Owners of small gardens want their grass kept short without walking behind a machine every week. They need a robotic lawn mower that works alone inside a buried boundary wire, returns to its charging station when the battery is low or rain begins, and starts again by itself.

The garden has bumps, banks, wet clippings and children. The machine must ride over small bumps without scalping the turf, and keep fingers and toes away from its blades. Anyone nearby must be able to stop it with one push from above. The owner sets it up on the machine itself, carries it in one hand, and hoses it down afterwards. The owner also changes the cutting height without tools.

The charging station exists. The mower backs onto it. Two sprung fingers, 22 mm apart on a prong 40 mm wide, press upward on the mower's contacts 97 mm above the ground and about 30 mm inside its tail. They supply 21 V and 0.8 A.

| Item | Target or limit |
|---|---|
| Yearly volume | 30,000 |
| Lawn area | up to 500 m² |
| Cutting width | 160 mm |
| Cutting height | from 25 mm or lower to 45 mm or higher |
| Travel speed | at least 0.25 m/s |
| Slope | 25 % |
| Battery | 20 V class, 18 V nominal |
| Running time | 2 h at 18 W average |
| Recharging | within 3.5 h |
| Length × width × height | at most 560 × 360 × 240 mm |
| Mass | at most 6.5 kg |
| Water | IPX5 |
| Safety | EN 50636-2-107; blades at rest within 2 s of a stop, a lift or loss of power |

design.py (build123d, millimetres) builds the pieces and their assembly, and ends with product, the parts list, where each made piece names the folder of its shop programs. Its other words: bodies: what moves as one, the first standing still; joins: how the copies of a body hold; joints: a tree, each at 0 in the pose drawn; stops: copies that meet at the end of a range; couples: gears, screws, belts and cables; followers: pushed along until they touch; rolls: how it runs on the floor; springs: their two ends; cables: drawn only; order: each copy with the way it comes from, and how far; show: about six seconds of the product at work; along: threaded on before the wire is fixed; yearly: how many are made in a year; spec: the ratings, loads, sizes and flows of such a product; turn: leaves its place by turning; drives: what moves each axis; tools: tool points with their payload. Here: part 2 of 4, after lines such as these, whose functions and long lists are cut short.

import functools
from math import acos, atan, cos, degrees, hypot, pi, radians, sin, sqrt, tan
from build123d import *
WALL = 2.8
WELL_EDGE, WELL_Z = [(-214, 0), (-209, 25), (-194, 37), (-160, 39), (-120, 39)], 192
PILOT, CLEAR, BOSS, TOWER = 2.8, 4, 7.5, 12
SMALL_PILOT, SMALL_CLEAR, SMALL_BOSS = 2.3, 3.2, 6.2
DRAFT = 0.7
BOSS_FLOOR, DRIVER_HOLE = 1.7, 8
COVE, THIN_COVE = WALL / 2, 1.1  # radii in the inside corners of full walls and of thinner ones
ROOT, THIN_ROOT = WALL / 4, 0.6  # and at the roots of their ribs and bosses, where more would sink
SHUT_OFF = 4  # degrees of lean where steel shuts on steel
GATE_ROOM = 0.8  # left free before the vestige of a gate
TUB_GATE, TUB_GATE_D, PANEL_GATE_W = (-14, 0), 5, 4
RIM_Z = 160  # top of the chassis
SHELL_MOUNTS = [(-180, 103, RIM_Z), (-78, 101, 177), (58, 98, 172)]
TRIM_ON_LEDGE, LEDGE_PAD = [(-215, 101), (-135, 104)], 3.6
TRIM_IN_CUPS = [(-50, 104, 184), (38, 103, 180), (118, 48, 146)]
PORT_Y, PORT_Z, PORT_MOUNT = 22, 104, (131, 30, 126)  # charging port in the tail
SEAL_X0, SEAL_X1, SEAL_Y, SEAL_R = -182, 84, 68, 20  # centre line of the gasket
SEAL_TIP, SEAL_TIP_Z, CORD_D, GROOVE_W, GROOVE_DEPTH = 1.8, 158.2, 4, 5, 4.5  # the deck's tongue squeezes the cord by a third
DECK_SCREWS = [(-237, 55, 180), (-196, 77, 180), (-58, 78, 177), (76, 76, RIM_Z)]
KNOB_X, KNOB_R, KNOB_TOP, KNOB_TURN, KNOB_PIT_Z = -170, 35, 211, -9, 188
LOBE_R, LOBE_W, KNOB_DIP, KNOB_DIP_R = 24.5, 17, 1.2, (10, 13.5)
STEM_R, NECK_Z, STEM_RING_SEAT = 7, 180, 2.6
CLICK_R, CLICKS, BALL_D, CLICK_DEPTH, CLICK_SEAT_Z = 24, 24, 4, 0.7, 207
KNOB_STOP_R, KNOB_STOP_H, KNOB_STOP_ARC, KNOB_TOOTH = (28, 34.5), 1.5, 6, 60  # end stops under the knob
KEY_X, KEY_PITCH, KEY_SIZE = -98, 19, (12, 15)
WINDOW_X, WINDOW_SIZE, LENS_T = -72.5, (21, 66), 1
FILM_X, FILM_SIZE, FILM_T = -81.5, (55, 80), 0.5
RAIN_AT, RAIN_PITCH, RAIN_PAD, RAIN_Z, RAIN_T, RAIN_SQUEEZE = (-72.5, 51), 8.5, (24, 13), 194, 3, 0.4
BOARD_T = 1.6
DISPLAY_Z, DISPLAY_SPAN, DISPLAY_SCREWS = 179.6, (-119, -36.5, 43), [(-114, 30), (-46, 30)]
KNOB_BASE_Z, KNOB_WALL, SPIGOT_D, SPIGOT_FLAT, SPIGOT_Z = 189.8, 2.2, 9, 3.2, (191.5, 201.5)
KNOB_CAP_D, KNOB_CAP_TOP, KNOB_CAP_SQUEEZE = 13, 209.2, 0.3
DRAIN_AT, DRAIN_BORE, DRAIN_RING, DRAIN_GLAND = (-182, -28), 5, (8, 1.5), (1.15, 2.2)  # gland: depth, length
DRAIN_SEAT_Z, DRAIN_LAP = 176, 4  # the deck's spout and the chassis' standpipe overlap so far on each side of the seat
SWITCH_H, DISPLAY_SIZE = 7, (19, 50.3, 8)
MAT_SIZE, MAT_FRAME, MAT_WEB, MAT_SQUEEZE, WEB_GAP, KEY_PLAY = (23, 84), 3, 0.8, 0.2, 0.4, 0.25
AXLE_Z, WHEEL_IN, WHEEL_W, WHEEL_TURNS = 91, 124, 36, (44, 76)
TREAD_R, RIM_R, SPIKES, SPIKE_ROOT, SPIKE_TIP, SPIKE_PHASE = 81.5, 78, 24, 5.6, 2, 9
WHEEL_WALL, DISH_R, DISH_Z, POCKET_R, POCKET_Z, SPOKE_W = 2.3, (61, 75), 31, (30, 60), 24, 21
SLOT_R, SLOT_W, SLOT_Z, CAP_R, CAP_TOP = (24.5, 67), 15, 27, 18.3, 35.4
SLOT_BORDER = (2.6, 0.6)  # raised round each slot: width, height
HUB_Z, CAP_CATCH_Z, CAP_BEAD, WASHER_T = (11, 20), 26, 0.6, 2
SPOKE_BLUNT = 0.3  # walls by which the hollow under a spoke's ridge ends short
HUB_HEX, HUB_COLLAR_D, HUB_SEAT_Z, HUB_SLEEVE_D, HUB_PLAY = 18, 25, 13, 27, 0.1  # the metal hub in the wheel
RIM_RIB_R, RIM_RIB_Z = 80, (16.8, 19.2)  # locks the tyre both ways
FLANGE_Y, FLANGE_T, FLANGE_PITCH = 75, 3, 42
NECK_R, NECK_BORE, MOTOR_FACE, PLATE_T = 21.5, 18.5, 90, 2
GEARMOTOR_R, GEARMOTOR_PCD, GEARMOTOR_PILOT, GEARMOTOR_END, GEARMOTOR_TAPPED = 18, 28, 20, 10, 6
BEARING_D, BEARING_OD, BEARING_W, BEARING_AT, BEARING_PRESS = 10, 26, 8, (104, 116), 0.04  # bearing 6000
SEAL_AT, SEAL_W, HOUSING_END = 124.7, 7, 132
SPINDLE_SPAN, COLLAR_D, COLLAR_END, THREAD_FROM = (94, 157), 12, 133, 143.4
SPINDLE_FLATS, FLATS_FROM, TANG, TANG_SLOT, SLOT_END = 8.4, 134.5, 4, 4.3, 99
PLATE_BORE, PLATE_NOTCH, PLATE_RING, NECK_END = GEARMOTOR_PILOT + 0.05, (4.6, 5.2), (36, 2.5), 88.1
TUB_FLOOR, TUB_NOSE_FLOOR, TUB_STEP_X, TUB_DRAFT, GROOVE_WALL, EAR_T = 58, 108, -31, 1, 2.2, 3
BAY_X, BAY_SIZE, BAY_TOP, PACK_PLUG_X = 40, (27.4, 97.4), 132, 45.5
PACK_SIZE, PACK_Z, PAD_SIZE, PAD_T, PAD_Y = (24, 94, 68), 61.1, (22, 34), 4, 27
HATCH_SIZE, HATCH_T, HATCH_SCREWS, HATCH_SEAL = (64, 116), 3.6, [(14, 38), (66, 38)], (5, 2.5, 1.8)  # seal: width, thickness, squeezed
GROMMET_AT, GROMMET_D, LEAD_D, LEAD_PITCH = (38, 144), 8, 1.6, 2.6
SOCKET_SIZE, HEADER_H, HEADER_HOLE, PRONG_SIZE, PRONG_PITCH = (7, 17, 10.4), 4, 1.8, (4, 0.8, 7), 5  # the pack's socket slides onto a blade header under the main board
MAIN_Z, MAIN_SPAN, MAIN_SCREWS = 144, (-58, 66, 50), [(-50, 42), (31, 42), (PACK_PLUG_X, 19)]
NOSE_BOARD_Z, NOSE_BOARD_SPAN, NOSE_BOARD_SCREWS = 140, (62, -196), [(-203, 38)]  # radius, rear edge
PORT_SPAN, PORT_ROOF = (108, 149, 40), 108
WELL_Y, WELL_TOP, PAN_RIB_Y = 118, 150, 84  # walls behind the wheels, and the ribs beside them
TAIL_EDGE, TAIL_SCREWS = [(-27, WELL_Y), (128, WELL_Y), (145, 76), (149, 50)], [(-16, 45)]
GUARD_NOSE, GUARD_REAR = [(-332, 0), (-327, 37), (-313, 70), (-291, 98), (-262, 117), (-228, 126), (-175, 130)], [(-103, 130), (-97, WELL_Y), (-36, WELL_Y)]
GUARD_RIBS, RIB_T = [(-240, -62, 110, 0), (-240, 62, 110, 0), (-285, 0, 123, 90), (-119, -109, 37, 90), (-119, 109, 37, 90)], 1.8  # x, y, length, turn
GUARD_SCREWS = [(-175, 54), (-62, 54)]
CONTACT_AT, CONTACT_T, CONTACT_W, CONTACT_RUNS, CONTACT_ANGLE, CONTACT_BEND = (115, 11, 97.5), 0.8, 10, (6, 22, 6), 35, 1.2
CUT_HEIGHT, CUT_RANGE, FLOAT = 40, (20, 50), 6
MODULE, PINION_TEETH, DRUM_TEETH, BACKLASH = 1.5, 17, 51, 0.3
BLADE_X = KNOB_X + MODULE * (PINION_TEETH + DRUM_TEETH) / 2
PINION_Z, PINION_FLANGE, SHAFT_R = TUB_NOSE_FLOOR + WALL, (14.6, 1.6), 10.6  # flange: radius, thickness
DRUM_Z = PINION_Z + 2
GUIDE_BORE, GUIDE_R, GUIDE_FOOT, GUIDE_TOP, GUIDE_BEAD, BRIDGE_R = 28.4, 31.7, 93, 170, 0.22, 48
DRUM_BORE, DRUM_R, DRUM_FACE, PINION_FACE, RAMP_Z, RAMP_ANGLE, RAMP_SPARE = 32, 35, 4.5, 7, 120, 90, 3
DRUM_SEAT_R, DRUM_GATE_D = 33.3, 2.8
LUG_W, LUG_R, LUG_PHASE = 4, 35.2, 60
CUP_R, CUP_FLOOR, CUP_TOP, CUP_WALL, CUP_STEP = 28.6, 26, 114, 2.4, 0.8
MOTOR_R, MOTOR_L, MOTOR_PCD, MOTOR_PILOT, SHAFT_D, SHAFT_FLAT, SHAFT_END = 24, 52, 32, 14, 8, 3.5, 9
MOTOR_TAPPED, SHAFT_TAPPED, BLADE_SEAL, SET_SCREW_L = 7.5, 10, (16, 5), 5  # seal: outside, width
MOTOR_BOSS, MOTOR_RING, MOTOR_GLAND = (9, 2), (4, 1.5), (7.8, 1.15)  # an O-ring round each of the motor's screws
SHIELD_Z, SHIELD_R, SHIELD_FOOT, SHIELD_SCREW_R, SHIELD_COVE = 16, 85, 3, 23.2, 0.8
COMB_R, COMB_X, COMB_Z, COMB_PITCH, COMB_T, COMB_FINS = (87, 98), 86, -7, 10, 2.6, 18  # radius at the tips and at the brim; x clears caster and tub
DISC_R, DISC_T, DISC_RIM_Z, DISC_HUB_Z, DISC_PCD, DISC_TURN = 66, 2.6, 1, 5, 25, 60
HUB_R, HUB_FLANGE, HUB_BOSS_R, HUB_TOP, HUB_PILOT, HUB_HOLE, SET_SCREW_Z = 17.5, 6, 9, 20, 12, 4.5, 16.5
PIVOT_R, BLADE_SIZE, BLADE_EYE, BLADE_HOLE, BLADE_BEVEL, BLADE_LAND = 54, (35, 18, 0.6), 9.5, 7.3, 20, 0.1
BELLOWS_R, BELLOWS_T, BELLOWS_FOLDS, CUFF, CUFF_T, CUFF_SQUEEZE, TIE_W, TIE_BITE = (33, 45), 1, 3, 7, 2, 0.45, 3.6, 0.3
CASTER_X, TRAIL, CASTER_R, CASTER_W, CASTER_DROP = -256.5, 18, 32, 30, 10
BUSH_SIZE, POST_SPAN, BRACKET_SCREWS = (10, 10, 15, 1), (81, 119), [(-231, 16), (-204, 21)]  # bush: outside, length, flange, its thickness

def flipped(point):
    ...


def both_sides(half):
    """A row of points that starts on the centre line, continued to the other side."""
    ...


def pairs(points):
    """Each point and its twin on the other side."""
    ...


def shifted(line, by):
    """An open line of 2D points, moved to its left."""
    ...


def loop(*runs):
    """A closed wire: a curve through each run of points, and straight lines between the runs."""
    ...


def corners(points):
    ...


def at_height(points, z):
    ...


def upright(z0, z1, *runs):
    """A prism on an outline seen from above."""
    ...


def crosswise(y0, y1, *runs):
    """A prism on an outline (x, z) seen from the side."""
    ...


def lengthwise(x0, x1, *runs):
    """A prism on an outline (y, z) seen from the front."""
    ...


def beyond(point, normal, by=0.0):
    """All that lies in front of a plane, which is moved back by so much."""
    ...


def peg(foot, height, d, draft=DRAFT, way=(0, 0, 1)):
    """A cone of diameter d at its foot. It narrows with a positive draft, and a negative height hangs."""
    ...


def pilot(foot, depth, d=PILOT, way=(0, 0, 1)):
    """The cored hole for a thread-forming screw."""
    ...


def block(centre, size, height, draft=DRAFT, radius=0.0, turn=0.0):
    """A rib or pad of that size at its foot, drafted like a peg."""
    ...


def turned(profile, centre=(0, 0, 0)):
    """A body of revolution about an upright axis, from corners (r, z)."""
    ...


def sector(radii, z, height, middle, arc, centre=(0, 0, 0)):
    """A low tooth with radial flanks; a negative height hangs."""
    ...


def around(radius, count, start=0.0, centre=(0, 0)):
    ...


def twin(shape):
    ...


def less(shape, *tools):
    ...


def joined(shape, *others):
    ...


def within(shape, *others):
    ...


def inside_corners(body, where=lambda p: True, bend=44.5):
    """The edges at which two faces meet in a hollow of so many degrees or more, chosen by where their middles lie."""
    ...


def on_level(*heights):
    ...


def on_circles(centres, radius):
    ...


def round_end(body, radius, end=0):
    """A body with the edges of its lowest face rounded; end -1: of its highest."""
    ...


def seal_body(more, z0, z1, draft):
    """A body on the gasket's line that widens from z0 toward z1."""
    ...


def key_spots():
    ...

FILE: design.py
def lobes(inset, z):
    """The knob's three arms round a centre, with hollow flanks."""
    half, core, blend, tip = LOBE_W / 2 - inset, 16 - inset, 9 + inset, LOBE_R
    reach = sqrt((core + blend) ** 2 - (half + blend) ** 2)
    centre = Vector(reach, half + blend, z)
    touch = Vector(centre.X * core / (core + blend), centre.Y * core / (core + blend), z)
    start, other = Vector(reach, half, z), lambda p: Vector(p.X, -p.Y, z)
    middle = centre + ((start + touch) / 2 - centre).normalized() * blend
    arm = [Edge.make_three_point_arc(other(touch), other(middle), other(start)), Edge.make_line(other(start), (tip, -half, z)),
           Edge.make_three_point_arc((tip, -half, z), (tip + half, 0, z), (tip, half, z)),
           Edge.make_line((tip, half, z), start), Edge.make_three_point_arc(start, middle, touch),
           Edge.make_three_point_arc(touch, Vector(core, 0, z).rotate(Axis.Z, 60), other(touch).rotate(Axis.Z, 120))]
    return Wire([edge.rotate(Axis.Z, turn) for turn in (0, 120, 240) for edge in arm])


def knob_spigot(play=0.0):
    """The pinion shaft's D-shaped end, which takes the knob one way round only."""
    foot, top = SPIGOT_Z
    return within(peg((0, 0, foot), top - foot, SPIGOT_D + play, 0.6), block((SPIGOT_FLAT + play / 2 - 10, 0, foot), (20, 20), top - foot, 0.6))


def make_knob():
    top, wall, seat, well = KNOB_TOP, KNOB_WALL, SPIGOT_Z[1], KNOB_CAP_D / 2
    room = Solid.make_loft([lobes(wall, KNOB_BASE_Z - 1), lobes(wall + 0.8, top - 5), lobes(wall + 3, top - wall)], ruled=True)
    boss = revolved([(SPIGOT_D / 2 + wall - 0.1, SPIGOT_Z[0] + 0.3), (SPIGOT_D / 2 + wall, seat), (well + wall - 0.3, seat), (well + wall - 0.2, top)])
    dip = lambda depth: revolved([(KNOB_DIP_R[0] + depth / 6, top - KNOB_DIP - depth), (KNOB_DIP_R[1] + depth / 6 + 0.3, top - depth + 0.1)])
    with BuildPart() as knob:
        with Locations((0, 0, KNOB_BASE_Z)):
            Cylinder(KNOB_R, 2.4, align=(Align.CENTER, Align.CENTER, Align.MIN))
        add(Solid.make_loft([lobes(-1.6, KNOB_BASE_Z + 2), lobes(0.2, KNOB_BASE_Z + 4), lobes(0.8, top - 4), lobes(4, top)], ruled=True))
        add([less(room, boss, dip(wall)), dip(0)], mode=Mode.SUBTRACT)
        add(sector(KNOB_STOP_R, KNOB_BASE_Z, -KNOB_STOP_H, KNOB_TOOTH, KNOB_STOP_ARC))
        add(peg((CLICK_R, 0, KNOB_PIT_Z + 0.4), top - 1.5 - KNOB_PIT_Z - 0.4, BALL_D + 2.6, -0.6))  # tube for the click
        add([knob_spigot(0.15), peg((0, 0, top), seat + wall - top, KNOB_CAP_D, 0.6),
             peg((CLICK_R, 0, KNOB_PIT_Z), CLICK_SEAT_Z - KNOB_PIT_Z, BALL_D + 0.5, 0.55)], mode=Mode.SUBTRACT)
        with Locations((0, 0, seat + wall)):
            Hole(CLEAR / 2, wall)
        with BuildSketch(Plane.XY.offset(top)):  # finger dimples
            with PolarLocations(21, 3):
                SlotOverall(13, 6)
        extrude(amount=-0.6, mode=Mode.SUBTRACT)
    return knob.part


def make_knob_cap():
    """A soft plug over the knob's screw."""
    foot, r = SPIGOT_Z[1] + KNOB_WALL, (KNOB_CAP_D + KNOB_CAP_SQUEEZE) / 2
    with BuildPart() as cap:
        add(revolved([(r - 0.6, foot), (r - 0.07, foot + 1), (r, KNOB_CAP_TOP)]))
        add(peg((0, 0, foot), KNOB_CAP_TOP - foot - 2, 2 * r - 4, 1), mode=Mode.SUBTRACT)
    return cap.part


def make_keypad_film():
    with BuildPart() as film:
        with BuildSketch():
            with Locations((FILM_X, 0)):
                RectangleRounded(*FILM_SIZE, 6)
            with Locations(*key_spots()):
                RectangleRounded(KEY_SIZE[0] + 0.2, KEY_SIZE[1] + 0.2, 3.1, mode=Mode.SUBTRACT)
            with Locations((WINDOW_X, 0)):
                RectangleRounded(WINDOW_SIZE[0] + 0.4, WINDOW_SIZE[1] + 0.4, 4.2, mode=Mode.SUBTRACT)
        extrude(amount=FILM_T)
    return film.part


def make_lens():
    with BuildPart() as lens:
        with BuildSketch():
            RectangleRounded(*WINDOW_SIZE, 4)
        extrude(amount=LENS_T)
    return lens.part


def make_keymat():
    """Four keys on a free web, which gives way at 5 N a mm before a switch would trip.
    The frame is squeezed between display board and deck, and its self-adhesive top seals there."""
    gap = WELL_Z - WALL - DISPLAY_Z - BOARD_T
    web, plunger, inside = gap - WEB_GAP - MAT_WEB, SWITCH_H + KEY_PLAY, [side - 2 * MAT_FRAME for side in MAT_SIZE]
    with BuildPart() as mat:
        add(block((0, 0, 0), MAT_SIZE, gap + MAT_SQUEEZE, 1, 3))
        add([block((0, 0, 0), inside, web, 1, 1.5), block((0, 0, web + MAT_WEB), inside, 1, -1, 1.5)], mode=Mode.SUBTRACT)
        add([block((0, y, web + MAT_WEB), KEY_SIZE, WEB_GAP + WALL + FILM_T + 0.5, 1, 3) for _, y in key_spots()])
        add([less(block((0, y, web), (KEY_SIZE[0] - 3, KEY_SIZE[1] - 3), 3, 1, 1.5), peg((0, y, plunger), 3, 3.5, -1)) for _, y in key_spots()],
            mode=Mode.SUBTRACT)  # each key is cored round its plunger
    return mat.part


def make_rain_pad():
    """The electrodes' heads squeeze it, which seals their holes."""
    with BuildPart() as pad:
        with BuildSketch():
            SlotOverall(*RAIN_PAD)
        extrude(amount=RAIN_T)
        chamfer(pad.edges().group_by(Axis.Z)[-1], 1.2)
        with GridLocations(RAIN_PITCH, 0, 2, 1):
            Hole(1.6)
    return pad.part


# ---------------------------------------------------------------- chassis
def tub_side(z, depth=0.0):
    """How far the tub's wall lies outside the gasket's line at that height."""
    return WALL - GROOVE_W / 2 - GROOVE_WALL - depth - (RIM_Z - z) * tan(radians(TUB_DRAFT))


def floor_towers():
    """Hollow towers on the nose floor: place of the top, and the size of the screw's hole."""
    return ([(p, PILOT) for p in at_height(around(BRIDGE_R, 3, 0, (BLADE_X, 0)),
                                           GUIDE_TOP)] + [(p, SMALL_PILOT) for p in at_height(pairs(MAIN_SCREWS[:1]), MAIN_Z)]
            + [(p, SMALL_PILOT) for p in at_height(pairs(NOSE_BOARD_SCREWS), NOSE_BOARD_Z)])


def ear_towers():
    return [p for p in pairs(DECK_SCREWS + SHELL_MOUNTS) if p[2] > RIM_Z]


def ear_tower(top, foot, depth=0.0):
    """A hollow post that lifts a screw's seat; depth 0 is its outside."""
    return peg((top[0], top[1], top[2] - depth * EAR_T / GROOVE_WALL), foot - top[2] + depth * EAR_T / GROOVE_WALL, TOWER - 2 * depth, -DRAFT)


@functools.cache
def tub_body(depth):
    floor, lean = TUB_FLOOR + depth, tan(radians(TUB_DRAFT))
    step = crosswise(-90, 90, *corners([(-270, 40), (TUB_STEP_X + depth + 18 * lean, 40), (TUB_STEP_X + depth - 50 * lean, TUB_NOSE_FLOOR + depth),
                                        (-270, TUB_NOSE_FLOOR + depth)]))
    bay = block((BAY_X, 0, TUB_FLOOR), (BAY_SIZE[0] + 2 * depth, BAY_SIZE[1] + 2 * depth), BAY_TOP + depth - TUB_FLOOR, TUB_DRAFT, 3 + depth)
    towers = [peg((x, y, TUB_NOSE_FLOOR - 1), z - 14 + 0.7 * depth - TUB_NOSE_FLOOR + 1, 8.5 + 1.5 * depth, 1) for (x, y, z), _ in floor_towers()]
    hull = less(seal_body(tub_side(floor, depth), floor, RIM_Z + depth, TUB_DRAFT), step)
    hull = hull.fillet(COVE + depth, inside_corners(hull))
    bilge = [*hull.faces().sort_by(Axis.Z)[0].edges(), hull.edges().filter_by(lambda edge: on_level(TUB_NOSE_FLOOR + depth)(edge @ 0.5)).sort_by(Axis.X)[0]]
    return less(hull.fillet(COVE + WALL - depth, bilge), [round_end(bay, THIN_COVE + depth, -1), *towers])


def flange_spots():
    return [(x * FLANGE_PITCH / 2, y * FLANGE_PITCH / 2) for x in (-1, 1) for y in (-1, 1)]


def drive_place(side, turn=0):
    """The frame of a wheel's drive: z runs outward along the axle. Side -1 is the left."""
    return Location((0, 0, AXLE_Z), (-90 * side, 0, 0)) * Location((0, 0, 0), (0, 0, turn))


def make_chassis():
    """The sealed tub."""
    edge, under = GROOVE_W / 2 + GROOVE_WALL, RIM_Z - GROOVE_DEPTH - WALL
    ears = pairs(DECK_SCREWS + SHELL_MOUNTS)
    wall_y = SEAL_Y + tub_side(AXLE_Z, WALL / 2)
    gussets = []
    for x, y, _ in SHELL_MOUNTS:
        slope = beyond((0, y, RIM_Z - EAR_T - 2), (0, 0.5, -0.87))
        gussets += [less(block((x + way * (TOWER / 2 - 0.7), (y + SEAL_Y - 4) / 2, RIM_Z - 1), (2, y - SEAL_Y + 4), -28), slope) for way in (-1, 1)]
    neck = turned([(0, wall_y - 1), (NECK_R + 1.5, wall_y - 1), (NECK_R + 1.35, FLANGE_Y), (NECK_R + 0.03, FLANGE_Y),
                   (NECK_R - 0.1, NECK_END - 1), (NECK_R - 0.7, NECK_END), (0, NECK_END)])
    mounts = [neck, *(peg((x, y, FLANGE_Y), wall_y - FLANGE_Y, BOSS, -DRAFT) for x, y in flange_spots())]
    openings = [peg((0, 0, MOTOR_FACE), -32, 2 * NECK_BORE + 0.3, 0.55), *(pilot((x, y, FLANGE_Y), -11) for x, y in flange_spots())]
    spigot, bead = GUIDE_R - 0.67, TUB_NOSE_FLOOR - CUFF + 0.8  # the bellows' cuff is tied above the bead
    guide = turned([(0, GUIDE_FOOT), (spigot - 0.08, GUIDE_FOOT), (spigot, bead - 0.8), (spigot + GUIDE_BEAD, bead), (spigot + 0.01, bead + 0.6),
                    (spigot + 0.07, TUB_NOSE_FLOOR), (GUIDE_R, TUB_NOSE_FLOOR), (GUIDE_R, PINION_Z), (GUIDE_R - 0.6, GUIDE_TOP), (0, GUIDE_TOP)],
                   (BLADE_X, 0, 0))
    drum_seat = peg((BLADE_X, 0, DRUM_Z), PINION_Z - DRUM_Z, 2 * DRUM_SEAT_R, -1)  # a shoulder inside the circle that the drum's gate runs on
    mouth, top = DRAIN_RING[0] / 2 + 0.1 + DRAIN_GLAND[0], DRAIN_SEAT_Z + DRAIN_LAP
    standpipe = peg((*DRAIN_AT, top), PINION_Z - top, 2 * mouth + 3.3, -0.55)  # leads rain from the deck's wells through the tub
    drain = turned([(0, TUB_NOSE_FLOOR), (mouth - 0.2, TUB_NOSE_FLOOR), (mouth - 0.9, DRAIN_SEAT_Z), (mouth - 0.01, DRAIN_SEAT_Z),
                    (mouth + 0.03, top - 0.8), (mouth + 0.6, top), (0, top)], (*DRAIN_AT, 0))
    lug_slots = [block((x, y, RAMP_Z - 2), (12, LUG_W + 0.3), GUIDE_TOP, -0.55, turn=LUG_PHASE + 120 * k)
                 for k, (x, y) in enumerate(around(GUIDE_R - 2, 3, LUG_PHASE, (BLADE_X, 0)))]
    from_below = at_height(pairs(HATCH_SCREWS + TAIL_SCREWS), TUB_FLOOR) + at_height(pairs(BRACKET_SCREWS + GUARD_SCREWS), TUB_NOSE_FLOOR)
    from_above = floor_towers() + [(p, SMALL_PILOT) for p in at_height(pairs(MAIN_SCREWS[1:]), MAIN_Z)]
    at_necks = lambda p: SEAL_Y - 2 * WALL < abs(p.Y) < SEAL_Y and p.Z < BAY_TOP and abs(p.X) < FLANGE_PITCH
    between_gussets = lambda p: RIM_Z - 22 < p.Z < RIM_Z - 1 and any(abs(p.X - x) < TOWER / 2 - 1 for x, *_ in SHELL_MOUNTS)
    at_spigot = on_circles([(KNOB_X, 0)], 8)  # the pinion stands close round it
    with BuildPart() as tub:
        add(tub_body(0))
        add(seal_body(edge, under, RIM_Z, TUB_DRAFT))
        fillet(inside_corners(tub.part, on_level(under)), COVE)
        with BuildSketch(Plane.XY.offset(RIM_Z)):  # ears and outriggers
            for x, y, _ in ears:
                root = Vector(min(max(x, SEAL_X0), SEAL_X1 - SEAL_R), y / 2 * (x > SEAL_X0))
                SlotCenterPoint(tuple((root + Vector(x, y)) / 2)[:2], (x, y), TOWER + 1.4)
        extrude(amount=-EAR_T)
        add([g for gusset in gussets for g in twin(gusset)])
        fillet(inside_corners(tub.part, between_gussets), THIN_ROOT)
        add([ear_tower(p, RIM_Z - 1) for p in ear_towers()])
        add([shape.moved(drive_place(side)) for side in (-1, 1) for shape in mounts])
        add(tub_body(WALL), mode=Mode.SUBTRACT)
        add(less(seal_body(GROOVE_W / 2, RIM_Z - GROOVE_DEPTH, RIM_Z + 1, 1), seal_body(-GROOVE_W / 2, RIM_Z - GROOVE_DEPTH, RIM_Z + 1, -1)),
            mode=Mode.SUBTRACT)
        add([guide, drum_seat, standpipe, turned([(6, 0), (8, 0), (7.95, 5), (7.4, 6), (6.1, 6)], (KNOB_X, 0, PINION_Z))])  # and the pinion's spigot
        add([peg((x, y, z + 1), 12, BOSS + 0.3) for x, y, z in from_below])
        add([peg(p, BAY_TOP + 1 - MAIN_Z if p[0] > 0 else -13, BOSS if d == PILOT else SMALL_BOSS, -DRAFT) for p, d in from_above])
        fillet(inside_corners(tub.part, on_level(RIM_Z - GROOVE_DEPTH)), THIN_COVE)
        fillet(inside_corners(tub.part, lambda p: on_level(TUB_FLOOR + WALL)(p) or at_necks(p)), COVE)
        fillet(inside_corners(tub.part, lambda p: on_level(PINION_Z)(p) and not at_spigot(p)), ROOT)
        fillet(inside_corners(tub.part, lambda p: on_level(TUB_NOSE_FLOOR)(p) and on_circles([(BLADE_X, 0)], spigot)(p)), ROOT)
        add([pilot(p, 11) for p in from_below] + [pilot(p, -11.2 if d == PILOT else -9.5, d) for p, d in from_above], mode=Mode.SUBTRACT)
        add([peg((BLADE_X, 0, GUIDE_FOOT), GUIDE_TOP - GUIDE_FOOT, 2 * GUIDE_BORE, -0.55), *lug_slots, drain], mode=Mode.SUBTRACT)
        add([shape.moved(drive_place(side)) for side in (-1, 1) for shape in openings], mode=Mode.SUBTRACT)
        add([ear_tower(p, RIM_Z - EAR_T - 1, GROOVE_WALL) for p in ear_towers()], mode=Mode.SUBTRACT)
        with Locations(*ears):
            Hole(CLEAR / 2, EAR_T + 0.5)
        add(block((PACK_PLUG_X, 0, BAY_TOP), [side + 0.6 for side in SOCKET_SIZE[:2]], WALL, 0, 1), mode=Mode.SUBTRACT)  # guides the battery's socket
        with Locations((GROMMET_AT[0], 0, GROMMET_AT[1])):  # grommet on the left, vent on the right
            Cylinder(GROMMET_D / 2, 2 * SEAL_Y, rotation=(90, 0, 0), mode=Mode.SUBTRACT)
    return tub.part


def hatch_seal_outline(more):
    with BuildSketch() as ring:
        RectangleRounded(BAY_SIZE[0] + 2 * (1 + HATCH_SEAL[0] + more), BAY_SIZE[1] + 2 * (1 + HATCH_SEAL[0] + more), 4 + HATCH_SEAL[0] + more)
        RectangleRounded(BAY_SIZE[0] + 2 * (1 - more), BAY_SIZE[1] + 2 * (1 - more), 4 - more, mode=Mode.SUBTRACT)
    return ring.sketch


def make_battery_hatch():
    with BuildPart() as hatch:
        with BuildSketch():
            RectangleRounded(*HATCH_SIZE, 8)
        extrude(amount=-HATCH_T)
        extrude(hatch_seal_outline(0.7), amount=-HATCH_SEAL[2], mode=Mode.SUBTRACT)
        add([block((x, 0, 0), (2, BAY_SIZE[1] - 8), PACK_Z - TUB_FLOOR, 2) for x in (-6, 6)])  # the pack stands on these
        with Locations(*[(x - BAY_X, y) for x, y in pairs(HATCH_SCREWS)]):
            Hole(CLEAR / 2)
    return hatch.part


def make_hatch_seal():
    with BuildPart() as seal:
        extrude(hatch_seal_outline(0), amount=HATCH_SEAL[1])
    return seal.part


def make_battery_pad():
    with BuildPart() as pad:
        with BuildSketch():
            RectangleRounded(*PAD_SIZE, 2)
        extrude(amount=PAD_T)
    return pad.part


def well_wall(foot, outline):
    """The drafted wall that stands behind a wheel, with that outline from the side."""
    lean = (WELL_TOP - foot) * tan(radians(0.55))
    thick = 1.7 + 2 * lean
    wall = lengthwise(-110, 140, *corners([(WELL_Y - 0.2 - thick, foot), (WELL_Y - 0.2 - thick + lean, WELL_TOP),
                                           (WELL_Y - 0.2 - lean, WELL_TOP), (WELL_Y - 0.2, foot)]))
    return twin(within(wall, crosswise(100, 130, *corners(outline))))


def port_tunnel(depth, more=0.0):
    """The hood that the dock's prong slides into; more: how far it runs on at both ends."""
    x0, x1, half = PORT_SPAN
    side = shifted([(-half - 2, TUB_FLOOR - EAR_T), (-half, PORT_ROOF), (half, PORT_ROOF), (half + 2, TUB_FLOOR - EAR_T)], -depth)
    ends = [(x0 - 4 - more, TUB_FLOOR - EAR_T - 1), (x0 - more, PORT_ROOF), (x1 - 3 + more, PORT_ROOF),
            (x1 + more, TUB_FLOOR - 0.2), (x1 + more, TUB_FLOOR - EAR_T - 1)]
    return within(lengthwise(90, 170, *corners([(side[0][0], TUB_FLOOR - EAR_T - depth), *side[1:3], (side[3][0], TUB_FLOOR - EAR_T - depth)])),
                  crosswise(-50, 50, *corners(ends)))


def driver_holes():
    """Under each screw of the deck and the trim, so that the top comes off while the underside stays on."""
    return [peg((x, y, TUB_FLOOR - EAR_T - 1), TUB_NOSE_FLOOR, DRIVER_HOLE, 0) for x, y, *_ in pairs(DECK_SCREWS + TRIM_ON_LEDGE + TRIM_IN_CUPS)]


def make_tail_pan():
    """Closes the tail from below, lines the wheel wells, and carries the charging plates in its hood."""
    contacts, mounts = pairs([CONTACT_AT]), pairs([PORT_MOUNT])
    with BuildPart() as pan:
        with BuildSketch(Plane.XY.offset(TUB_FLOOR)):
            Polygon(*[flipped(p) for p in TAIL_EDGE], *TAIL_EDGE[::-1], align=None)
            with Locations((BAY_X, 0)):
                RectangleRounded(HATCH_SIZE[0] + 2, HATCH_SIZE[1] + 2, 9, mode=Mode.SUBTRACT)
        extrude(amount=-EAR_T)
        add(well_wall(TUB_FLOOR, [(-26, TUB_FLOOR), (-25, 62), (27, 62), (30, 65), (31, WELL_TOP), (100, WELL_TOP), (124, 100), (126, TUB_FLOOR)]))
        add(less(port_tunnel(0), beyond((0, 0, TUB_FLOOR), (0, 0, -1))))
        add(port_tunnel(WALL, 2), mode=Mode.SUBTRACT)
        fillet(inside_corners(pan.part, lambda p: abs(p.Y) < WELL_Y - 1).filter_by(Axis.X, tolerance=1), COVE)
        add([block((50, y, TUB_FLOOR), (140, RIB_T), 8) for y in (-PAN_RIB_Y, PAN_RIB_Y)])
        add([peg(p, PORT_ROOF - 1 - p[2], SMALL_BOSS + 1, -DRAFT) for p in contacts] + [ear_tower(p, PORT_ROOF - 1) for p in mounts])
        add([block((CONTACT_AT[0], y, PORT_ROOF - WALL), (10, RIB_T), CONTACT_AT[2] - 2 - PORT_ROOF + WALL)
             for _, y in pairs([(0, CONTACT_AT[1] + way * (CONTACT_W / 2 + 1.1)) for way in (-1, 1)])])
        add([block((x + CONTACT_RUNS[1] / 2 + 1, y, PORT_ROOF - WALL), (CONTACT_RUNS[1] - 2, RIB_T), z - PORT_ROOF + WALL)
             for x, y, z in contacts])  # backs the plate
        add([pilot(p, 8.6, SMALL_PILOT) for p in contacts] + [ear_tower(p, PORT_ROOF - WALL - 1, GROOVE_WALL) for p in mounts], mode=Mode.SUBTRACT)
        fillet(inside_corners(pan.part, lambda p: on_level(PORT_ROOF)(p) or on_level(TUB_FLOOR)(p) and abs(abs(p.Y) - PAN_RIB_Y) < RIB_T), ROOT)
        with Locations(*mounts, *at_height(pairs(TAIL_SCREWS), TUB_FLOOR)):
            Hole(CLEAR / 2, EAR_T + 0.5)
        add(peg((*TUB_GATE, TUB_FLOOR - GATE_ROOM), GATE_ROOM, 2 * TUB_GATE_D, -30), mode=Mode.SUBTRACT)  # room for the chassis' gate
        add(driver_holes(), mode=Mode.SUBTRACT)
    return pan.part


def make_blade_guard():
    """Closes the nose from below, round the cutter, and lines the front of the wheel wells."""
    under = TUB_NOSE_FLOOR - EAR_T
    with BuildPart() as guard:
        add(upright(under, TUB_NOSE_FLOOR, both_sides(GUARD_NOSE), *corners(GUARD_REAR + [flipped(p) for p in GUARD_REAR[::-1]])))
        add(well_wall(TUB_NOSE_FLOOR, [(-96, TUB_NOSE_FLOOR), (-95, WELL_TOP), (-50, WELL_TOP), (-37, TUB_NOSE_FLOOR)]))
        add([block((x, y, under), (length, RIB_T), -10, turn=turn) for x, y, length, turn in GUARD_RIBS])
        with BuildSketch(Plane.XY.offset(TUB_NOSE_FLOOR)):  # room for the bellows, the caster and the drain
            with Locations((BLADE_X, 0)):
                Circle(BELLOWS_R[1] + 5)
            with Locations((CASTER_X + 22, 0)):
                RectangleRounded(82, 62, 8)
            with Locations(DRAIN_AT):
                Circle(DRAIN_BORE)
        extrude(amount=-EAR_T, mode=Mode.SUBTRACT)
        with Locations(*at_height(pairs(GUARD_SCREWS), TUB_NOSE_FLOOR)):
            Hole(CLEAR / 2, EAR_T)
        add(driver_holes(), mode=Mode.SUBTRACT)
    return guard.part

def make_charging_plate():
    """The dock's sprung fingers slide onto its upturned end. The origin is the hole in its upper face."""
    before, after, lead = CONTACT_RUNS
    with BuildPart() as plate:
        with BuildSketch(Plane.XZ):
            with BuildLine():
                flat = Line((-before, -CONTACT_T / 2), (after, -CONTACT_T / 2))
                knee = JernArc(flat @ 1, flat % 1, CONTACT_BEND + CONTACT_T / 2, CONTACT_ANGLE)
                PolarLine(knee @ 1, lead, CONTACT_ANGLE)
            trace(line_width=CONTACT_T)
        extrude(amount=CONTACT_W / 2, both=True)
        Hole(SMALL_CLEAR / 2, 2)
    return plate.part


def board_blank(span, screws):
    x0, x1, half = span
    with BuildPart() as board:
        with BuildSketch():
            with Locations(((x0 + x1) / 2, 0)):
                RectangleRounded(x1 - x0, 2 * half, 3)
            with Locations(*pairs(screws)):
                Circle(SMALL_CLEAR / 2, mode=Mode.SUBTRACT)
        extrude(amount=BOARD_T)
    return board.part


def make_main_board():
    with BuildPart() as board:
        add(board_blank(MAIN_SPAN, MAIN_SCREWS))
        with Locations((PACK_PLUG_X, 0, BOARD_T)):
            with GridLocations(0, PRONG_PITCH, 1, 3):
                Hole(HEADER_HOLE / 2)
    return board.part


def make_display_board():
    return board_blank(DISPLAY_SPAN, DISPLAY_SCREWS)


def make_nose_board():
    radius, rear = NOSE_BOARD_SPAN
    with BuildPart() as board:
        with BuildSketch():
            with Locations((SEAL_X0, 0)):
                Circle(radius)
            with Locations((rear, 0)):
                Rectangle(2 * radius, 2 * radius, align=(Align.MIN, Align.CENTER), mode=Mode.SUBTRACT)
            with Locations(*pairs(NOSE_BOARD_SCREWS)):
                Circle(SMALL_CLEAR / 2, mode=Mode.SUBTRACT)
        extrude(amount=BOARD_T)
    return board.part


# ---------------------------------------------------------------- wheels and their drives
def wheel_rim():
    """The outside of the wheel's rim: the rib keeps the tyre from sliding off either way, the keys from turning."""
    low, high = RIM_RIB_Z
    keys = [block((x, y, low), (3.2, 5), end - low, 0.6, turn=30 * k) for k, (x, y) in enumerate(around(RIM_R - 0.2, 12)) for end in (4, WHEEL_W - 10)]
    return joined(turned([(0, 0), (RIM_R, 0), (RIM_R + 0.2, low), (RIM_RIB_R, low), (RIM_RIB_R - 0.05, high), (RIM_R + 0.2, high),
                          (RIM_R, WHEEL_W), (0, WHEEL_W)]), keys)


def spoke_outline(half, z):
    """A spoke along x, flared at the rim."""
    side = [(10, half), (DISH_R[0] - 3, half), (DISH_R[1] + 2, half + 11)]
    return loop(*corners(at_height(side + [flipped(p) for p in side[::-1]], z)))


def pocket_outline(more, z):
    """The pocket between two spokes, lying along x."""
    inner, outer, gap = POCKET_R[0] - more, POCKET_R[1] + more, SPOKE_W / 2 + 7 - more
    near, far = (Vector(sqrt(r * r - gap * gap), -gap, z).rotate(Axis.Z, 60) for r in (inner, outer))
    other = lambda p: Vector(p.X, -p.Y, z)
    wire = Wire([Edge.make_line(other(near), other(far)), Edge.make_three_point_arc(other(far), (outer, 0, z), far),
                 Edge.make_line(far, near), Edge.make_three_point_arc(near, (inner, 0, z), other(near))])
    return wire.fillet_2d(5 + more, wire.vertices())


def wheel_hollows(depth):
    """Dish, pockets, slots and the cap's well, as what is taken from the wheel's face."""
    blunt, hub = depth * SPOKE_BLUNT, CAP_R + 3.7
    top = WHEEL_W - 0.8 - depth - blunt
    line = shifted([(DISH_R[1] + 1.8, WHEEL_W + 1), (DISH_R[0], DISH_Z), (hub + 5, DISH_Z), (hub, top + depth), (0, top + depth)], depth)
    dish = turned([*line[:-1], (0, top), (0, WHEEL_W + 3), (line[0][0], WHEEL_W + 3)])
    spoke = Solid.make_loft([spoke_outline(SPOKE_W / 2 + blunt + drop - depth * 0.4, top - drop) for drop in (5.2, 0)], ruled=True)
    pocket = Solid.make_loft([pocket_outline(depth * 0.8 - 2.5, POCKET_Z - depth), pocket_outline(depth * 0.8 + 0.2, DISH_Z + 0.6 - depth)], ruled=True)
    slot = block((sum(SLOT_R) / 2, 0, SLOT_Z - depth), (SLOT_R[1] - SLOT_R[0] - 3 + 1.7 * depth, SLOT_W - 3 + 1.7 * depth),
                 12, -10, SLOT_W / 2 - 1.7 + 0.85 * depth)
    three = lambda shape, start=0: [shape.rotate(Axis.Z, start + turn) for turn in (0, 120, 240)]
    well = peg((0, 0, HUB_Z[1] - depth), 18, 2 * (CAP_R + CAP_BEAD + 0.15 + depth), -0.6)
    pocket, slot, well = (round_end(hollow, THIN_COVE + depth) for hollow in (pocket, slot, well))
    return [less(dish, three(spoke)), three(pocket, 60), three(slot), well]


def cap_catches(size, z0, z1, draft=0):
    return [block((x, y, z0), size, z1 - z0, draft, turn=30 + 120 * k) for k, (x, y) in enumerate(around(CAP_R + 1, 3, 30))]


def drive_hub_blank():
    """A hexagon on a collar, both drafted."""
    with BuildPart() as blank:
        add(peg((0, 0, HUB_SEAT_Z), HUB_Z[0] - HUB_SEAT_Z, HUB_COLLAR_D, 3))
        with BuildSketch(Plane.XY.offset(HUB_SEAT_Z)):
            RegularPolygon(HUB_HEX / 2, 6, major_radius=False)
        extrude(amount=HUB_Z[1] - HUB_SEAT_Z, taper=3)
        fillet(blank.edges().filter_by(GeomType.LINE).filter_by_position(Axis.Z, HUB_SEAT_Z - 0.1, HUB_SEAT_Z + 0.1), 0.6)
    return blank.part


def make_drive_hub():
    """The wheel is moulded round it, and lies between its collar and the wide washer."""
    with BuildPart() as hub:
        add(drive_hub_blank())
        with BuildSketch(Plane.XY.offset(HUB_Z[0])):
            Circle((BEARING_D + HUB_PLAY) / 2)
            Rectangle(12, SPINDLE_FLATS + HUB_PLAY, mode=Mode.INTERSECT)
        extrude(amount=HUB_Z[1] - HUB_Z[0], mode=Mode.SUBTRACT)
    return hub.part


def make_wheel():
    """The dished face with its three slotted spokes, the rim behind it and the sleeve round the hub."""
    ribs = [block((x, y, HUB_SEAT_Z + 0.5), (RIM_R - 8, 1.5), 21.5, -0.6, turn=60 * k) for k, (x, y) in enumerate(around(RIM_R / 2 + 3, 6))]
    room = less(round_end(peg((0, 0, 0), WHEEL_W - WHEEL_WALL, 2 * (RIM_R + 0.1 - WHEEL_WALL)), THIN_COVE, -1), *wheel_hollows(WHEEL_WALL))
    (wide, high), (dish, pockets, slots, well) = SLOT_BORDER, wheel_hollows(0)
    borders = [block((x, y, WHEEL_W - 0.8), (SLOT_R[1] - SLOT_R[0] + 2 * wide, SLOT_W + 2 * wide), high, 30, SLOT_W / 2 + wide - 0.2, 120 * k)
               for k, (x, y) in enumerate(around(sum(SLOT_R) / 2, 3))]
    off_rib = lambda p: min(abs(p.rotate(Axis.Z, 60 * k).Y) for k in range(3))
    on_rib = lambda p: p.Z > HUB_SEAT_Z + 1 and HUB_SLEEVE_D / 2 + 1 < hypot(p.X, p.Y) < RIM_R - 2 and 0.5 < off_rib(p) < 1.1
    under_ridge = on_level(WHEEL_W - 0.8 - WHEEL_WALL * (1 + SPOKE_BLUNT))
    round_slot = lambda p: under_ridge(p) and off_rib(p) < SPOKE_W / 2 - 1
    round_pocket = lambda p: abs(p.Z - DISH_Z + WHEEL_WALL) < 0.5
    round_well = lambda p: p.Z > DISH_Z and hypot(p.X, p.Y) < CAP_R + 3.7
    with BuildPart() as wheel:
        add(less(wheel_rim(), dish, pockets, well))
        add(borders)
        add(slots, mode=Mode.SUBTRACT)
        add(less(room, peg((0, 0, HUB_SEAT_Z), 10, HUB_SLEEVE_D, -DRAFT), ribs), mode=Mode.SUBTRACT)
        fillet(inside_corners(wheel.part, lambda p: on_rib(p) or round_slot(p) or round_pocket(p) or round_well(p)), THIN_ROOT)
        add(drive_hub_blank(), mode=Mode.SUBTRACT)
        add([within(catch, turned([(CAP_R + 0.15, CAP_CATCH_Z), (CAP_R + 2, CAP_CATCH_Z), (CAP_R + 2, CAP_CATCH_Z + 4.5), (CAP_R + 0.15, CAP_CATCH_Z + 0.8)]))
             for catch in cap_catches((4, 7), CAP_CATCH_Z, CAP_CATCH_Z + 5)])
        add(cap_windows(), mode=Mode.SUBTRACT)
    return wheel.part


def cap_windows():
    """Under each catch the floor is open, so that a tapered finger of the core can form it."""
    foot = HUB_Z[1] - WHEEL_WALL - 0.01
    lean = (CAP_CATCH_Z - foot) * tan(radians(SHUT_OFF))
    ring = turned([(CAP_R - 1.6 - lean, foot), (CAP_R + 1, foot), (CAP_R + 0.9, CAP_CATCH_Z), (CAP_R - 1.6, CAP_CATCH_Z)])
    return [within(box, ring) for box in cap_catches((8, 7.4), CAP_CATCH_Z, foot - 1, -SHUT_OFF)]


def make_tyre():
    """Of SEBS, which bonds to the wheel's polypropylene."""
    half = WHEEL_W / 2
    with BuildPart() as tyre:
        with BuildSketch(Plane.XZ):
            Polygon((RIM_R - 2, 0), (TREAD_R - 0.1, 0), (TREAD_R + 0.3, half - 1), (TREAD_R + 2.5, half - 0.8),
                    (TREAD_R + 2.5, half + 0.8), (TREAD_R + 0.3, half + 1), (TREAD_R - 0.1, WHEEL_W),
                    (RIM_R - 2, WHEEL_W), align=None)
        revolve(axis=Axis.Z)
        for end, phase in ((WHEEL_W, SPIKE_PHASE), (0, SPIKE_PHASE - 180 / SPIKES)):
            sections = []
            for z, less_by in ((half, 0), (end, 0.25)):
                side = [(TREAD_R - 1, SPIKE_ROOT / 2 + 1.2), (TREAD_R + 1.5, SPIKE_ROOT / 2 - 0.5), (AXLE_Z - less_by, SPIKE_TIP / 2 + 0.15)]
                side = [(r, y - less_by, z) for r, y in side]
                sections.append(loop(*corners(side + [flipped(p) for p in side[::-1]])))
            with PolarLocations(0, SPIKES, phase):
                add(Solid.make_loft(sections, ruled=True))
        add(wheel_rim(), mode=Mode.SUBTRACT)
        with Locations(*at_height(around(TREAD_R - 0.5, 6, SPIKE_PHASE), WHEEL_W)):
            Hole(1.1, 0.8)
    return tyre.part


def cap_slits():
    """They let the cap's skirt spring."""
    return [block((x, y, HUB_Z[1]), (7, 2.6), 11, SHUT_OFF, turn=60 * k) for k, (x, y) in enumerate(around(CAP_R, 6))]


def make_hub_cap():
    """Its bead is ramped both ways, so that a blade prises it off."""
    foot, bead = CAP_CATCH_Z, CAP_R + CAP_BEAD
    with BuildPart() as cap:
        with BuildSketch(Plane.XZ):
            Polygon((0, CAP_TOP - 0.5), (12, CAP_TOP - 0.5), (13, CAP_TOP), (CAP_R - 0.8, CAP_TOP),
                    (CAP_R - 0.1, CAP_TOP - 0.7), (CAP_R, foot), (bead, foot - CAP_BEAD), (bead, foot - 2 * CAP_BEAD),
                    (CAP_R - 0.3, HUB_Z[1]), (CAP_R - 1.3, HUB_Z[1]), (CAP_R - 1.5, CAP_TOP - 2), (0, CAP_TOP - 2), align=None)
        revolve(axis=Axis.Z)
        add(cap_slits(), mode=Mode.SUBTRACT)
        for rise in (2 * CAP_BEAD, HUB_Z[1] - foot):  # a gap in the bead, in which the gate lies sunk
            add(block((0, CAP_R + 1, foot - 2 * CAP_BEAD), (6, 2), rise, -DRAFT), mode=Mode.SUBTRACT)
    return cap.part


def plate_keys(size, z, height):
    return [block((x, y, z), size, height, 0, turn=90 * k) for k, (x, y) in enumerate(around(NECK_R, 4))]


def make_bearing_housing():
    """Slips over the chassis' neck, centres the motor plate, and holds both bearings and the lip seal.
    A rubber ring on the neck's end presses the plate against its shoulder.."""
    seat, shoulder, bore = (BEARING_OD - BEARING_PRESS) / 2, MOTOR_FACE + PLATE_T, NECK_R + 0.1
    inner, outer = BEARING_AT[0] + BEARING_W, BEARING_AT[1]
    with BuildPart() as housing:
        with BuildSketch(Plane.XY.offset(FLANGE_Y)):
            RectangleRounded(FLANGE_PITCH + 11, FLANGE_PITCH + 11, 5.5)
        extrude(amount=FLANGE_T)
        with BuildSketch(Plane.XZ):
            Polygon((0, FLANGE_Y), (bore + 3.7, FLANGE_Y), (bore + 3.6, FLANGE_Y + 5), (bore + 2.7, FLANGE_Y + 6),
                    (bore + 2.5, shoulder + 2.5), (20.2, shoulder + 2.5), (20.1, shoulder + 6),
                    (seat + 3.1, shoulder + 6), (seat + 2.7, HOUSING_END), (0, HOUSING_END), align=None)
        revolve(axis=Axis.Z)
        rib = less(block((18, 0, shoulder + 1), (11, 2), 32), beyond((23, 0, shoulder + 3), (0.97, 0, 0.25)))
        with PolarLocations(0, 4):
            add(rib)
        with BuildSketch(Plane.XZ):
            Polygon((0, FLANGE_Y), (NECK_R + 2.1, FLANGE_Y), (NECK_R + 1.6, FLANGE_Y + 0.6), (NECK_R + 1.55, FLANGE_Y + 3.2),
                    (bore + 0.15, FLANGE_Y + 3.2), (bore, shoulder), (17.6, shoulder),
                    (17.5, shoulder + 3.3), (seat + 0.6, shoulder + 3.3), (seat, shoulder + 4), (seat, inner),
                    (seat - 1, inner), (seat - 1.05, (inner + outer) / 2),
                    (seat - 1, outer), (seat, outer), (seat, HOUSING_END - 0.5), (seat + 0.5, HOUSING_END), (0, HOUSING_END), align=None)
        revolve(axis=Axis.Z, mode=Mode.SUBTRACT)
        add(plate_keys((4, PLATE_NOTCH[1] - 0.1), shoulder, 0.3 - PLATE_T))
        with Locations(*at_height(flange_spots(), FLANGE_Y + FLANGE_T)):
            Hole(CLEAR / 2, FLANGE_T)
    return housing.part


def make_motor_plate():
    with BuildPart() as plate:
        with BuildSketch():
            Circle(NECK_R)
            Circle(PLATE_BORE / 2, mode=Mode.SUBTRACT)
            with PolarLocations(GEARMOTOR_PCD / 2, 4, 45):
                Circle(1.7, mode=Mode.SUBTRACT)
            with PolarLocations(NECK_R, 4):
                RectangleRounded(*PLATE_NOTCH, 0.3, mode=Mode.SUBTRACT)
        extrude(amount=PLATE_T)
    return plate.part


def spindle_profile():
    """(r, z) from the motor's end to the nut's.."""
    (start, end), r, clip = SPINDLE_SPAN, BEARING_D / 2, BEARING_AT[0]
    return [(r - 0.5, start), (r, start + 0.5), (r, clip - 1.1), (r - 0.2, clip - 1.1), (r - 0.2, clip), (r, clip),
            (r, BEARING_AT[1] + BEARING_W), (COLLAR_D / 2, BEARING_AT[1] + BEARING_W),
            (COLLAR_D / 2, COLLAR_END - 0.5), (COLLAR_D / 2 - 0.3, COLLAR_END), (r, COLLAR_END), (r, THREAD_FROM - 0.5),
            (r - 0.5, THREAD_FROM), (3.2, THREAD_FROM), (3.2, THREAD_FROM + 2),
            (4, THREAD_FROM + 2), (4, end - 0.9), (3.1, end)]


def revolved(profile):
    """A turned shaft from its (r, z) corners."""
    with BuildPart() as shaft:
        with BuildSketch(Plane.XZ):
            Polygon((0, profile[0][1]), *profile, (0, profile[-1][1]), align=None)
        revolve(axis=Axis.Z)
    return shaft.part


def make_spindle():
    with BuildPart() as spindle:
        add(revolved(spindle_profile()))
        with BuildSketch(Plane.YZ):
            with Locations((0, SLOT_END)):  # slot for the gearmotor's tang, wide enough for the play of its plate
                Rectangle(TANG_SLOT, 10, align=(Align.CENTER, Align.MAX))
            with Locations(*[(way * (SPINDLE_FLATS / 2 + 1), FLATS_FROM) for way in (-1, 1)]):  # flats for the wheel
                Rectangle(2, 15, align=(Align.CENTER, Align.MIN))
        extrude(amount=BEARING_D, both=True, mode=Mode.SUBTRACT)
    return spindle.part


# ---------------------------------------------------------------- cutting unit
def gear(teeth, z, face):
    """An involute spur gear of 20 degrees, with a tooth on +x."""
    pitch = MODULE * teeth / 2
    base, root, tip = pitch * cos(radians(20)), pitch - 1.25 * MODULE, pitch + MODULE
    unrolled = lambda r: tan(acos(base / r)) - acos(base / r)
    radii = [max(base, root) + (tip - max(base, root)) * k / 3 for k in range(4)]
    flank = [(r, degrees((pi * MODULE - BACKLASH) / (4 * pitch) + unrolled(pitch) - unrolled(r))) for r in radii]
    runs = []
    for k in range(teeth):
        spot = lambda r, a: Vector(r, 0, z).rotate(Axis.Z, a + 360 * k / teeth)
        tooth = [[spot(r, -a) for r, a in flank], [spot(r, a) for r, a in flank[::-1]]]
        runs += [[spot(root, -flank[0][1])], *tooth, [spot(root, flank[0][1])]] if root < base else tooth
    return Solid.extrude(Face(loop(*runs)), (0, 0, face))


def make_pinion_shaft():
    """Carries the knob's turn down to the drum. Its flange lies under the drum's teeth, so that the two stay timed when the deck is off."""
    (flange, thick), shoulder, (neck, top) = PINION_FLANGE, NECK_Z - 0.3, SPIGOT_Z
    foot, crown = PINION_Z + thick, PINION_Z + thick + PINION_FACE
    with BuildPart() as shaft:
        add(gear(PINION_TEETH, foot, PINION_FACE))
        add(revolved([(flange, foot), (flange, crown - 1.3), (flange - 2.6, crown)]), mode=Mode.INTERSECT)  # lead-in for the drum
        add(revolved([(flange, PINION_Z), (flange, foot), (SHAFT_R, foot), (SHAFT_R, crown), (SHAFT_R - 0.6, shoulder), (STEM_R + 0.05, shoulder),
                      (STEM_R - 0.07, neck - 1.4), (STEM_R - 1.2, neck)]))
        add([knob_spigot().rotate(Axis.Z, KNOB_TURN), block((SHAFT_R + 0.4, 0, crown), (1.8, 1.2), 3, 1)])  # and the timing mark
        add([revolved([(8.25, PINION_Z), (7.6, shoulder - 2.4), (4.8, shoulder - 2.4), (4.65, neck - 3.6)]), pilot((0, 0, top), -11.5)], mode=Mode.SUBTRACT)
    return shaft.part


def make_height_drum():
    """A geared crown with three ramps, which run on a little past the knob's stops."""
    lift, margin, top = CUT_RANGE[1] - CUT_RANGE[0], degrees(LUG_W / 2 / DRUM_BORE) + RAMP_SPARE, GUIDE_TOP - 0.3
    sections = []
    for k in range(11):
        angle = (RAMP_ANGLE + 2 * margin) * k / 10 - margin
        z = RAMP_Z + lift * angle / RAMP_ANGLE
        lean = (top + 2 - z) * tan(radians(0.55)) * (k / 5 - 1)
        section = [(DRUM_BORE - 1, 0, z), (DRUM_R + 1, 0, z), (DRUM_R + 1, lean, top + 2), (DRUM_BORE - 1, lean, top + 2)]
        sections.append(loop(*corners(section)).rotate(Axis.Z, angle))
    ramp = Solid.make_loft(sections)
    with BuildPart() as drum:
        add(gear(DRUM_TEETH, DRUM_Z, DRUM_FACE))
        add(peg((0, 0, DRUM_Z + DRUM_FACE), top - DRUM_Z - DRUM_FACE, 2 * DRUM_R, 0.55))
        add(block((-DRUM_R, 0, DRUM_Z + DRUM_FACE), (1.6, 1.2), 5, 1))  # timing mark: it faces the pinion's as they are put in
        add(peg((0, 0, DRUM_Z), 60, 2 * DRUM_BORE, -0.55), mode=Mode.SUBTRACT)
        with PolarLocations(0, 3):
            add(ramp, mode=Mode.SUBTRACT)
    return drum.part


def make_guide_bridge():
    """Keeps the drum down, holds the pinion shaft upright for the deck, and stops the floating motor cup at the top."""
    shaft = (KNOB_X - BLADE_X, 0)
    with BuildPart() as bridge:
        with BuildSketch():
            Circle(LUG_R + 1)
            with PolarLocations(BRIDGE_R - 10, 3):
                SlotCenterToCenter(20, 11)
            SlotCenterPoint((-LUG_R, 0), shaft, 2 * SHAFT_R + 8)
            Circle(MOTOR_R - 2, mode=Mode.SUBTRACT)
            with Locations(shaft):
                Circle(SHAFT_R, mode=Mode.SUBTRACT)
        extrude(amount=WALL)
        with PolarLocations(BRIDGE_R, 3):
            Hole(CLEAR / 2)
    return bridge.part


def lug_z():
    """Height of the axis of the lugs' round undersides."""
    return RAMP_Z - CUT_RANGE[0] + LUG_W / 2 * hypot(1, (CUT_RANGE[1] - CUT_RANGE[0]) / (DRUM_BORE * radians(RAMP_ANGLE)))


def cup_radius(z):
    return CUP_R - (CUP_TOP - z) * tan(radians(0.55))


def make_motor_cup():
    """Slides in the chassis' guide on silicone grease. The step at its foot backs the bellows' cuff."""
    floor, seat, gland, mouth = CUP_FLOOR + CUP_WALL, SHIELD_Z + CUP_WALL, BLADE_SEAL[0] / 2, CUP_FLOOR - BLADE_SEAL[1]
    step = CUP_FLOOR + CUFF
    side = lambda depth: [(cup_radius(z) - inset - depth, min(z + depth, CUP_TOP))
                          for z, inset in ((CUP_FLOOR, CUP_STEP), (step, CUP_STEP), (step, 0), (CUP_TOP, 0))]
    with BuildPart() as cup:
        add(revolved([(gland + 2.1, mouth), (gland + 2.2, CUP_FLOOR), *side(0)]))
        with BuildSketch(Plane.YZ.offset(CUP_R - 1.5), mode=Mode.PRIVATE) as section:
            with Locations((0, lug_z())):
                Circle(LUG_W / 2)
            Polygon((-LUG_W / 2, lug_z()), (LUG_W / 2, lug_z()), (LUG_W / 2 + 0.12, CUP_TOP), (-0.12 - LUG_W / 2, CUP_TOP), align=None)
        lug = within(extrude(section.sketch, amount=10, mode=Mode.PRIVATE),
                     revolved([(LUG_R - 0.16, lug_z() - 3), (LUG_R, CUP_TOP)]).rotate(Axis.Z, 90))
        with PolarLocations(0, 3, LUG_PHASE):
            add(lug)
        add([peg((x, y, seat), CUP_FLOOR - seat, BOSS - 0.4, -DRAFT) for x, y in around(SHIELD_SCREW_R, 3)])
        add([peg((x, y, CUP_FLOOR), -MOTOR_BOSS[1], MOTOR_BOSS[0], 2) for x, y in motor_spots()])
        add(revolved([(gland + 0.3, mouth), (gland, mouth + 0.4), (gland, CUP_FLOOR), (MOTOR_PILOT / 2 + 0.1, CUP_FLOOR),
                      (MOTOR_PILOT / 2 + 0.1, floor), *side(CUP_WALL)]), mode=Mode.SUBTRACT)
        fillet(inside_corners(cup.part, on_level(floor)), THIN_COVE)
        fillet(inside_corners(cup.part, lambda p: on_level(step + CUP_WALL)(p) or on_circles([(0, 0)], gland + 2.2)(p)), THIN_ROOT)
        add([pilot((x, y, seat), 8.3) for x, y in around(SHIELD_SCREW_R, 3)], mode=Mode.SUBTRACT)
        with Locations(*at_height(motor_spots(), floor)):
            CounterBoreHole(2.25, MOTOR_GLAND[0] / 2, MOTOR_GLAND[1], CUP_WALL + MOTOR_BOSS[1])
    return cup.part


def bellows_line():
    """(r, z) of the bellows' inner face, from the cuff on the cup to the cuff on the chassis."""
    low, high = CUT_HEIGHT + CUP_FLOOR, TUB_NOSE_FLOOR
    start, count = low + CUFF + 1, 2 * BELLOWS_FOLDS
    step = (high - CUFF - 1.5 - start) / count
    folds = [(BELLOWS_R[k % 2], start + step * k + way * (0.4 if k % 2 else BELLOWS_T)) for k in range(1, count) for way in (-1, 1)]
    seat, above = cup_radius(CUP_FLOOR + CUFF / 2) - CUP_STEP, cup_radius(CUP_FLOOR + CUFF + 1)
    return [(seat, low), (seat, low + CUFF), (above, low + CUFF), (above, start), *folds,
            (GUIDE_R - 0.65, high - CUFF - 1.5), (GUIDE_R - 0.65, high)]


def make_bellows():
    """Of 40 Shore A, so soft that the cutter's own weight keeps it down on the ramps."""
    inside = bellows_line()
    with BuildPart() as bellows:
        with BuildSketch(Plane.XZ):
            Polygon(*inside[2:], *shifted(inside[2:], -BELLOWS_T)[::-1], align=None)
            with Locations(inside[0], (inside[-1][0], inside[-1][1] - CUFF)):  # thick cuffs
                Rectangle(CUFF_T, CUFF, align=Align.MIN)
            with Locations(*[(inside[-1][0] + CUFF_T, inside[-1][1] - down) for down in (0.7, CUFF - 0.7)]):  # beads keep the tie on
                Rectangle(1.2, 1.4)
        revolve(axis=Axis.Z)
        chamfer(bellows.faces().sort_by(Axis.Z)[-1].inner_wires()[0].edges(), ROOT)  # clears the root of the chassis' spigot
    return bellows.part


def make_shield():
    """Rises and falls with the disc. Its comb reaches below the blades all round: grass passes between the fins, a finger doesn't,
    and a bump lifts the cutter by them. Its collar squeezes the bellows' lower cuff against the motor cup."""
    grip, lip, bore = bellows_line()[0][0] + CUFF_T - CUFF_SQUEEZE, CUP_FLOOR + CUFF - 1, SHIELD_R - CUP_WALL
    outside = [(HUB_R + 1.5, SHIELD_Z + CUP_WALL), (DISC_R - 2, SHIELD_Z + CUP_WALL), (SHIELD_R - 0.3, 11), (SHIELD_R, SHIELD_FOOT)]
    inside = shifted(outside, -CUP_WALL)
    tips = turned([(bore + 0.1, SHIELD_FOOT), (COMB_R[1], SHIELD_FOOT), (COMB_R[0], COMB_Z), (bore + 0.3, COMB_Z)]).rotate(Axis.Z, 90)
    comb = joined(block((0, 0, SHIELD_FOOT), (2.2 * COMB_R[1], 2.2 * COMB_R[1]), 1, 0),
                  [block((0, COMB_PITCH * (k - (COMB_FINS - 1) / 2), SHIELD_FOOT), (2 * COMB_R[1], COMB_T), COMB_Z - SHIELD_FOOT) for k in range(COMB_FINS)])
    comb = comb.fillet(SHIELD_COVE, inside_corners(comb).filter_by(Axis.X))
    fins = within(comb, tips, block((0, 0, SHIELD_FOOT), (2 * COMB_X, 2.1 * COMB_R[1]), COMB_Z - SHIELD_FOOT - 1))
    flank = COMB_PITCH * (COMB_FINS - 3) / 2  # the last fins but one graze the bore, and end blunt
    fins = less(fins, block((0, 0, SHIELD_FOOT), (2 * sqrt(bore ** 2 - flank ** 2) + 2, 2 * flank + COMB_PITCH), COMB_Z - SHIELD_FOOT, -DRAFT))
    with BuildPart() as shield:
        with BuildSketch(Plane.XZ):
            collar = [(grip - 0.08, outside[0][1]), (grip + 0.05, lip - 2), (grip + 0.9, lip), (grip + 2, lip), (grip + 2.2, outside[0][1])]
            Polygon(outside[0], *collar, *outside[1:], (bore, SHIELD_FOOT), *inside[-2::-1], align=None)
        revolve(axis=Axis.Z)
        with BuildSketch(Plane.XY.offset(SHIELD_FOOT)):  # brim
            Circle(COMB_R[1])
            Rectangle(2 * COMB_X, 2 * COMB_R[1] + 1, mode=Mode.INTERSECT)
            Circle(SHIELD_R - 1, mode=Mode.SUBTRACT)
        extrude(amount=CUP_WALL)
        fillet(inside_corners(shield.part), SHIELD_COVE)
        add(fins)
        with PolarLocations(0, 9, 20):
            add(block((46.5, 0, SHIELD_Z + CUP_WALL), (34, 1.6), 4, 1))
        fillet(inside_corners(shield.part, lambda p: p.Z > SHIELD_Z and hypot(p.X, p.Y) < DISC_R - 3), THIN_ROOT)
        with Locations(*at_height(around(SHIELD_SCREW_R, 3), SHIELD_Z + CUP_WALL)):
            Hole(CLEAR / 2, CUP_WALL)
    return shield.part


def make_blade_disc():
    under = [(HUB_PILOT / 2 + 0.1, DISC_HUB_Z), (HUB_R + 3, DISC_HUB_Z), (HUB_R + 9, DISC_RIM_Z), (DISC_R, DISC_RIM_Z)]
    with BuildPart() as disc:
        with BuildSketch(Plane.XZ):
            Polygon(*under, (DISC_R - 0.1, DISC_RIM_Z + 6), (DISC_R - 2, DISC_RIM_Z + 6), (DISC_R - 2.1, DISC_RIM_Z + DISC_T),
                    *shifted(under, DISC_T)[-2::-1], align=None)
        revolve(axis=Axis.Z)
        add([peg((x, y, DISC_RIM_Z + 1), 8.5, 10.6) for x, y in around(PIVOT_R, 3)])
        with PolarLocations(0, 6):
            add(block((44.5, 0, DISC_RIM_Z + 1), (40, 1.6), 4.5, 1))
        add([peg((x, y, DISC_RIM_Z), 7.5, 5, 0) for x, y in around(PIVOT_R, 3)], mode=Mode.SUBTRACT)  # for M4 inserts
        with Locations(*at_height(around(DISC_PCD / 2, 3, 60), DISC_HUB_Z + DISC_T)):
            Hole(2.25, DISC_T)
    return disc.part


def hub_profile():
    face = DISC_HUB_Z + DISC_T
    return [(HUB_PILOT / 2 - 0.5, DISC_HUB_Z), (HUB_PILOT / 2, DISC_HUB_Z + 0.5), (HUB_PILOT / 2, face),
            (HUB_R, face), (HUB_R, face + HUB_FLANGE), (HUB_BOSS_R, face + HUB_FLANGE),
            (HUB_BOSS_R, HUB_TOP - 0.5), (HUB_BOSS_R - 0.5, HUB_TOP)]


def make_disc_hub():
    """A screw in the shaft's end holds the floor of its bore up; the set screw on the flat takes the torque."""
    with BuildPart() as hub:
        add(revolved(hub_profile()))
        add(revolved([(SHAFT_D / 2, SHAFT_END), (SHAFT_D / 2, HUB_TOP - 0.5), (SHAFT_D / 2 + 0.5, HUB_TOP)]), mode=Mode.SUBTRACT)
        Hole(HUB_HOLE / 2, 30)
        with PolarLocations(DISC_PCD / 2, 3, 60):  # M4
            Hole(2, 30)
        with Locations(Plane.YZ.offset(HUB_BOSS_R)):
            with Locations((0, SET_SCREW_Z)):  # M4
                Hole(2, HUB_BOSS_R)
    return hub.part
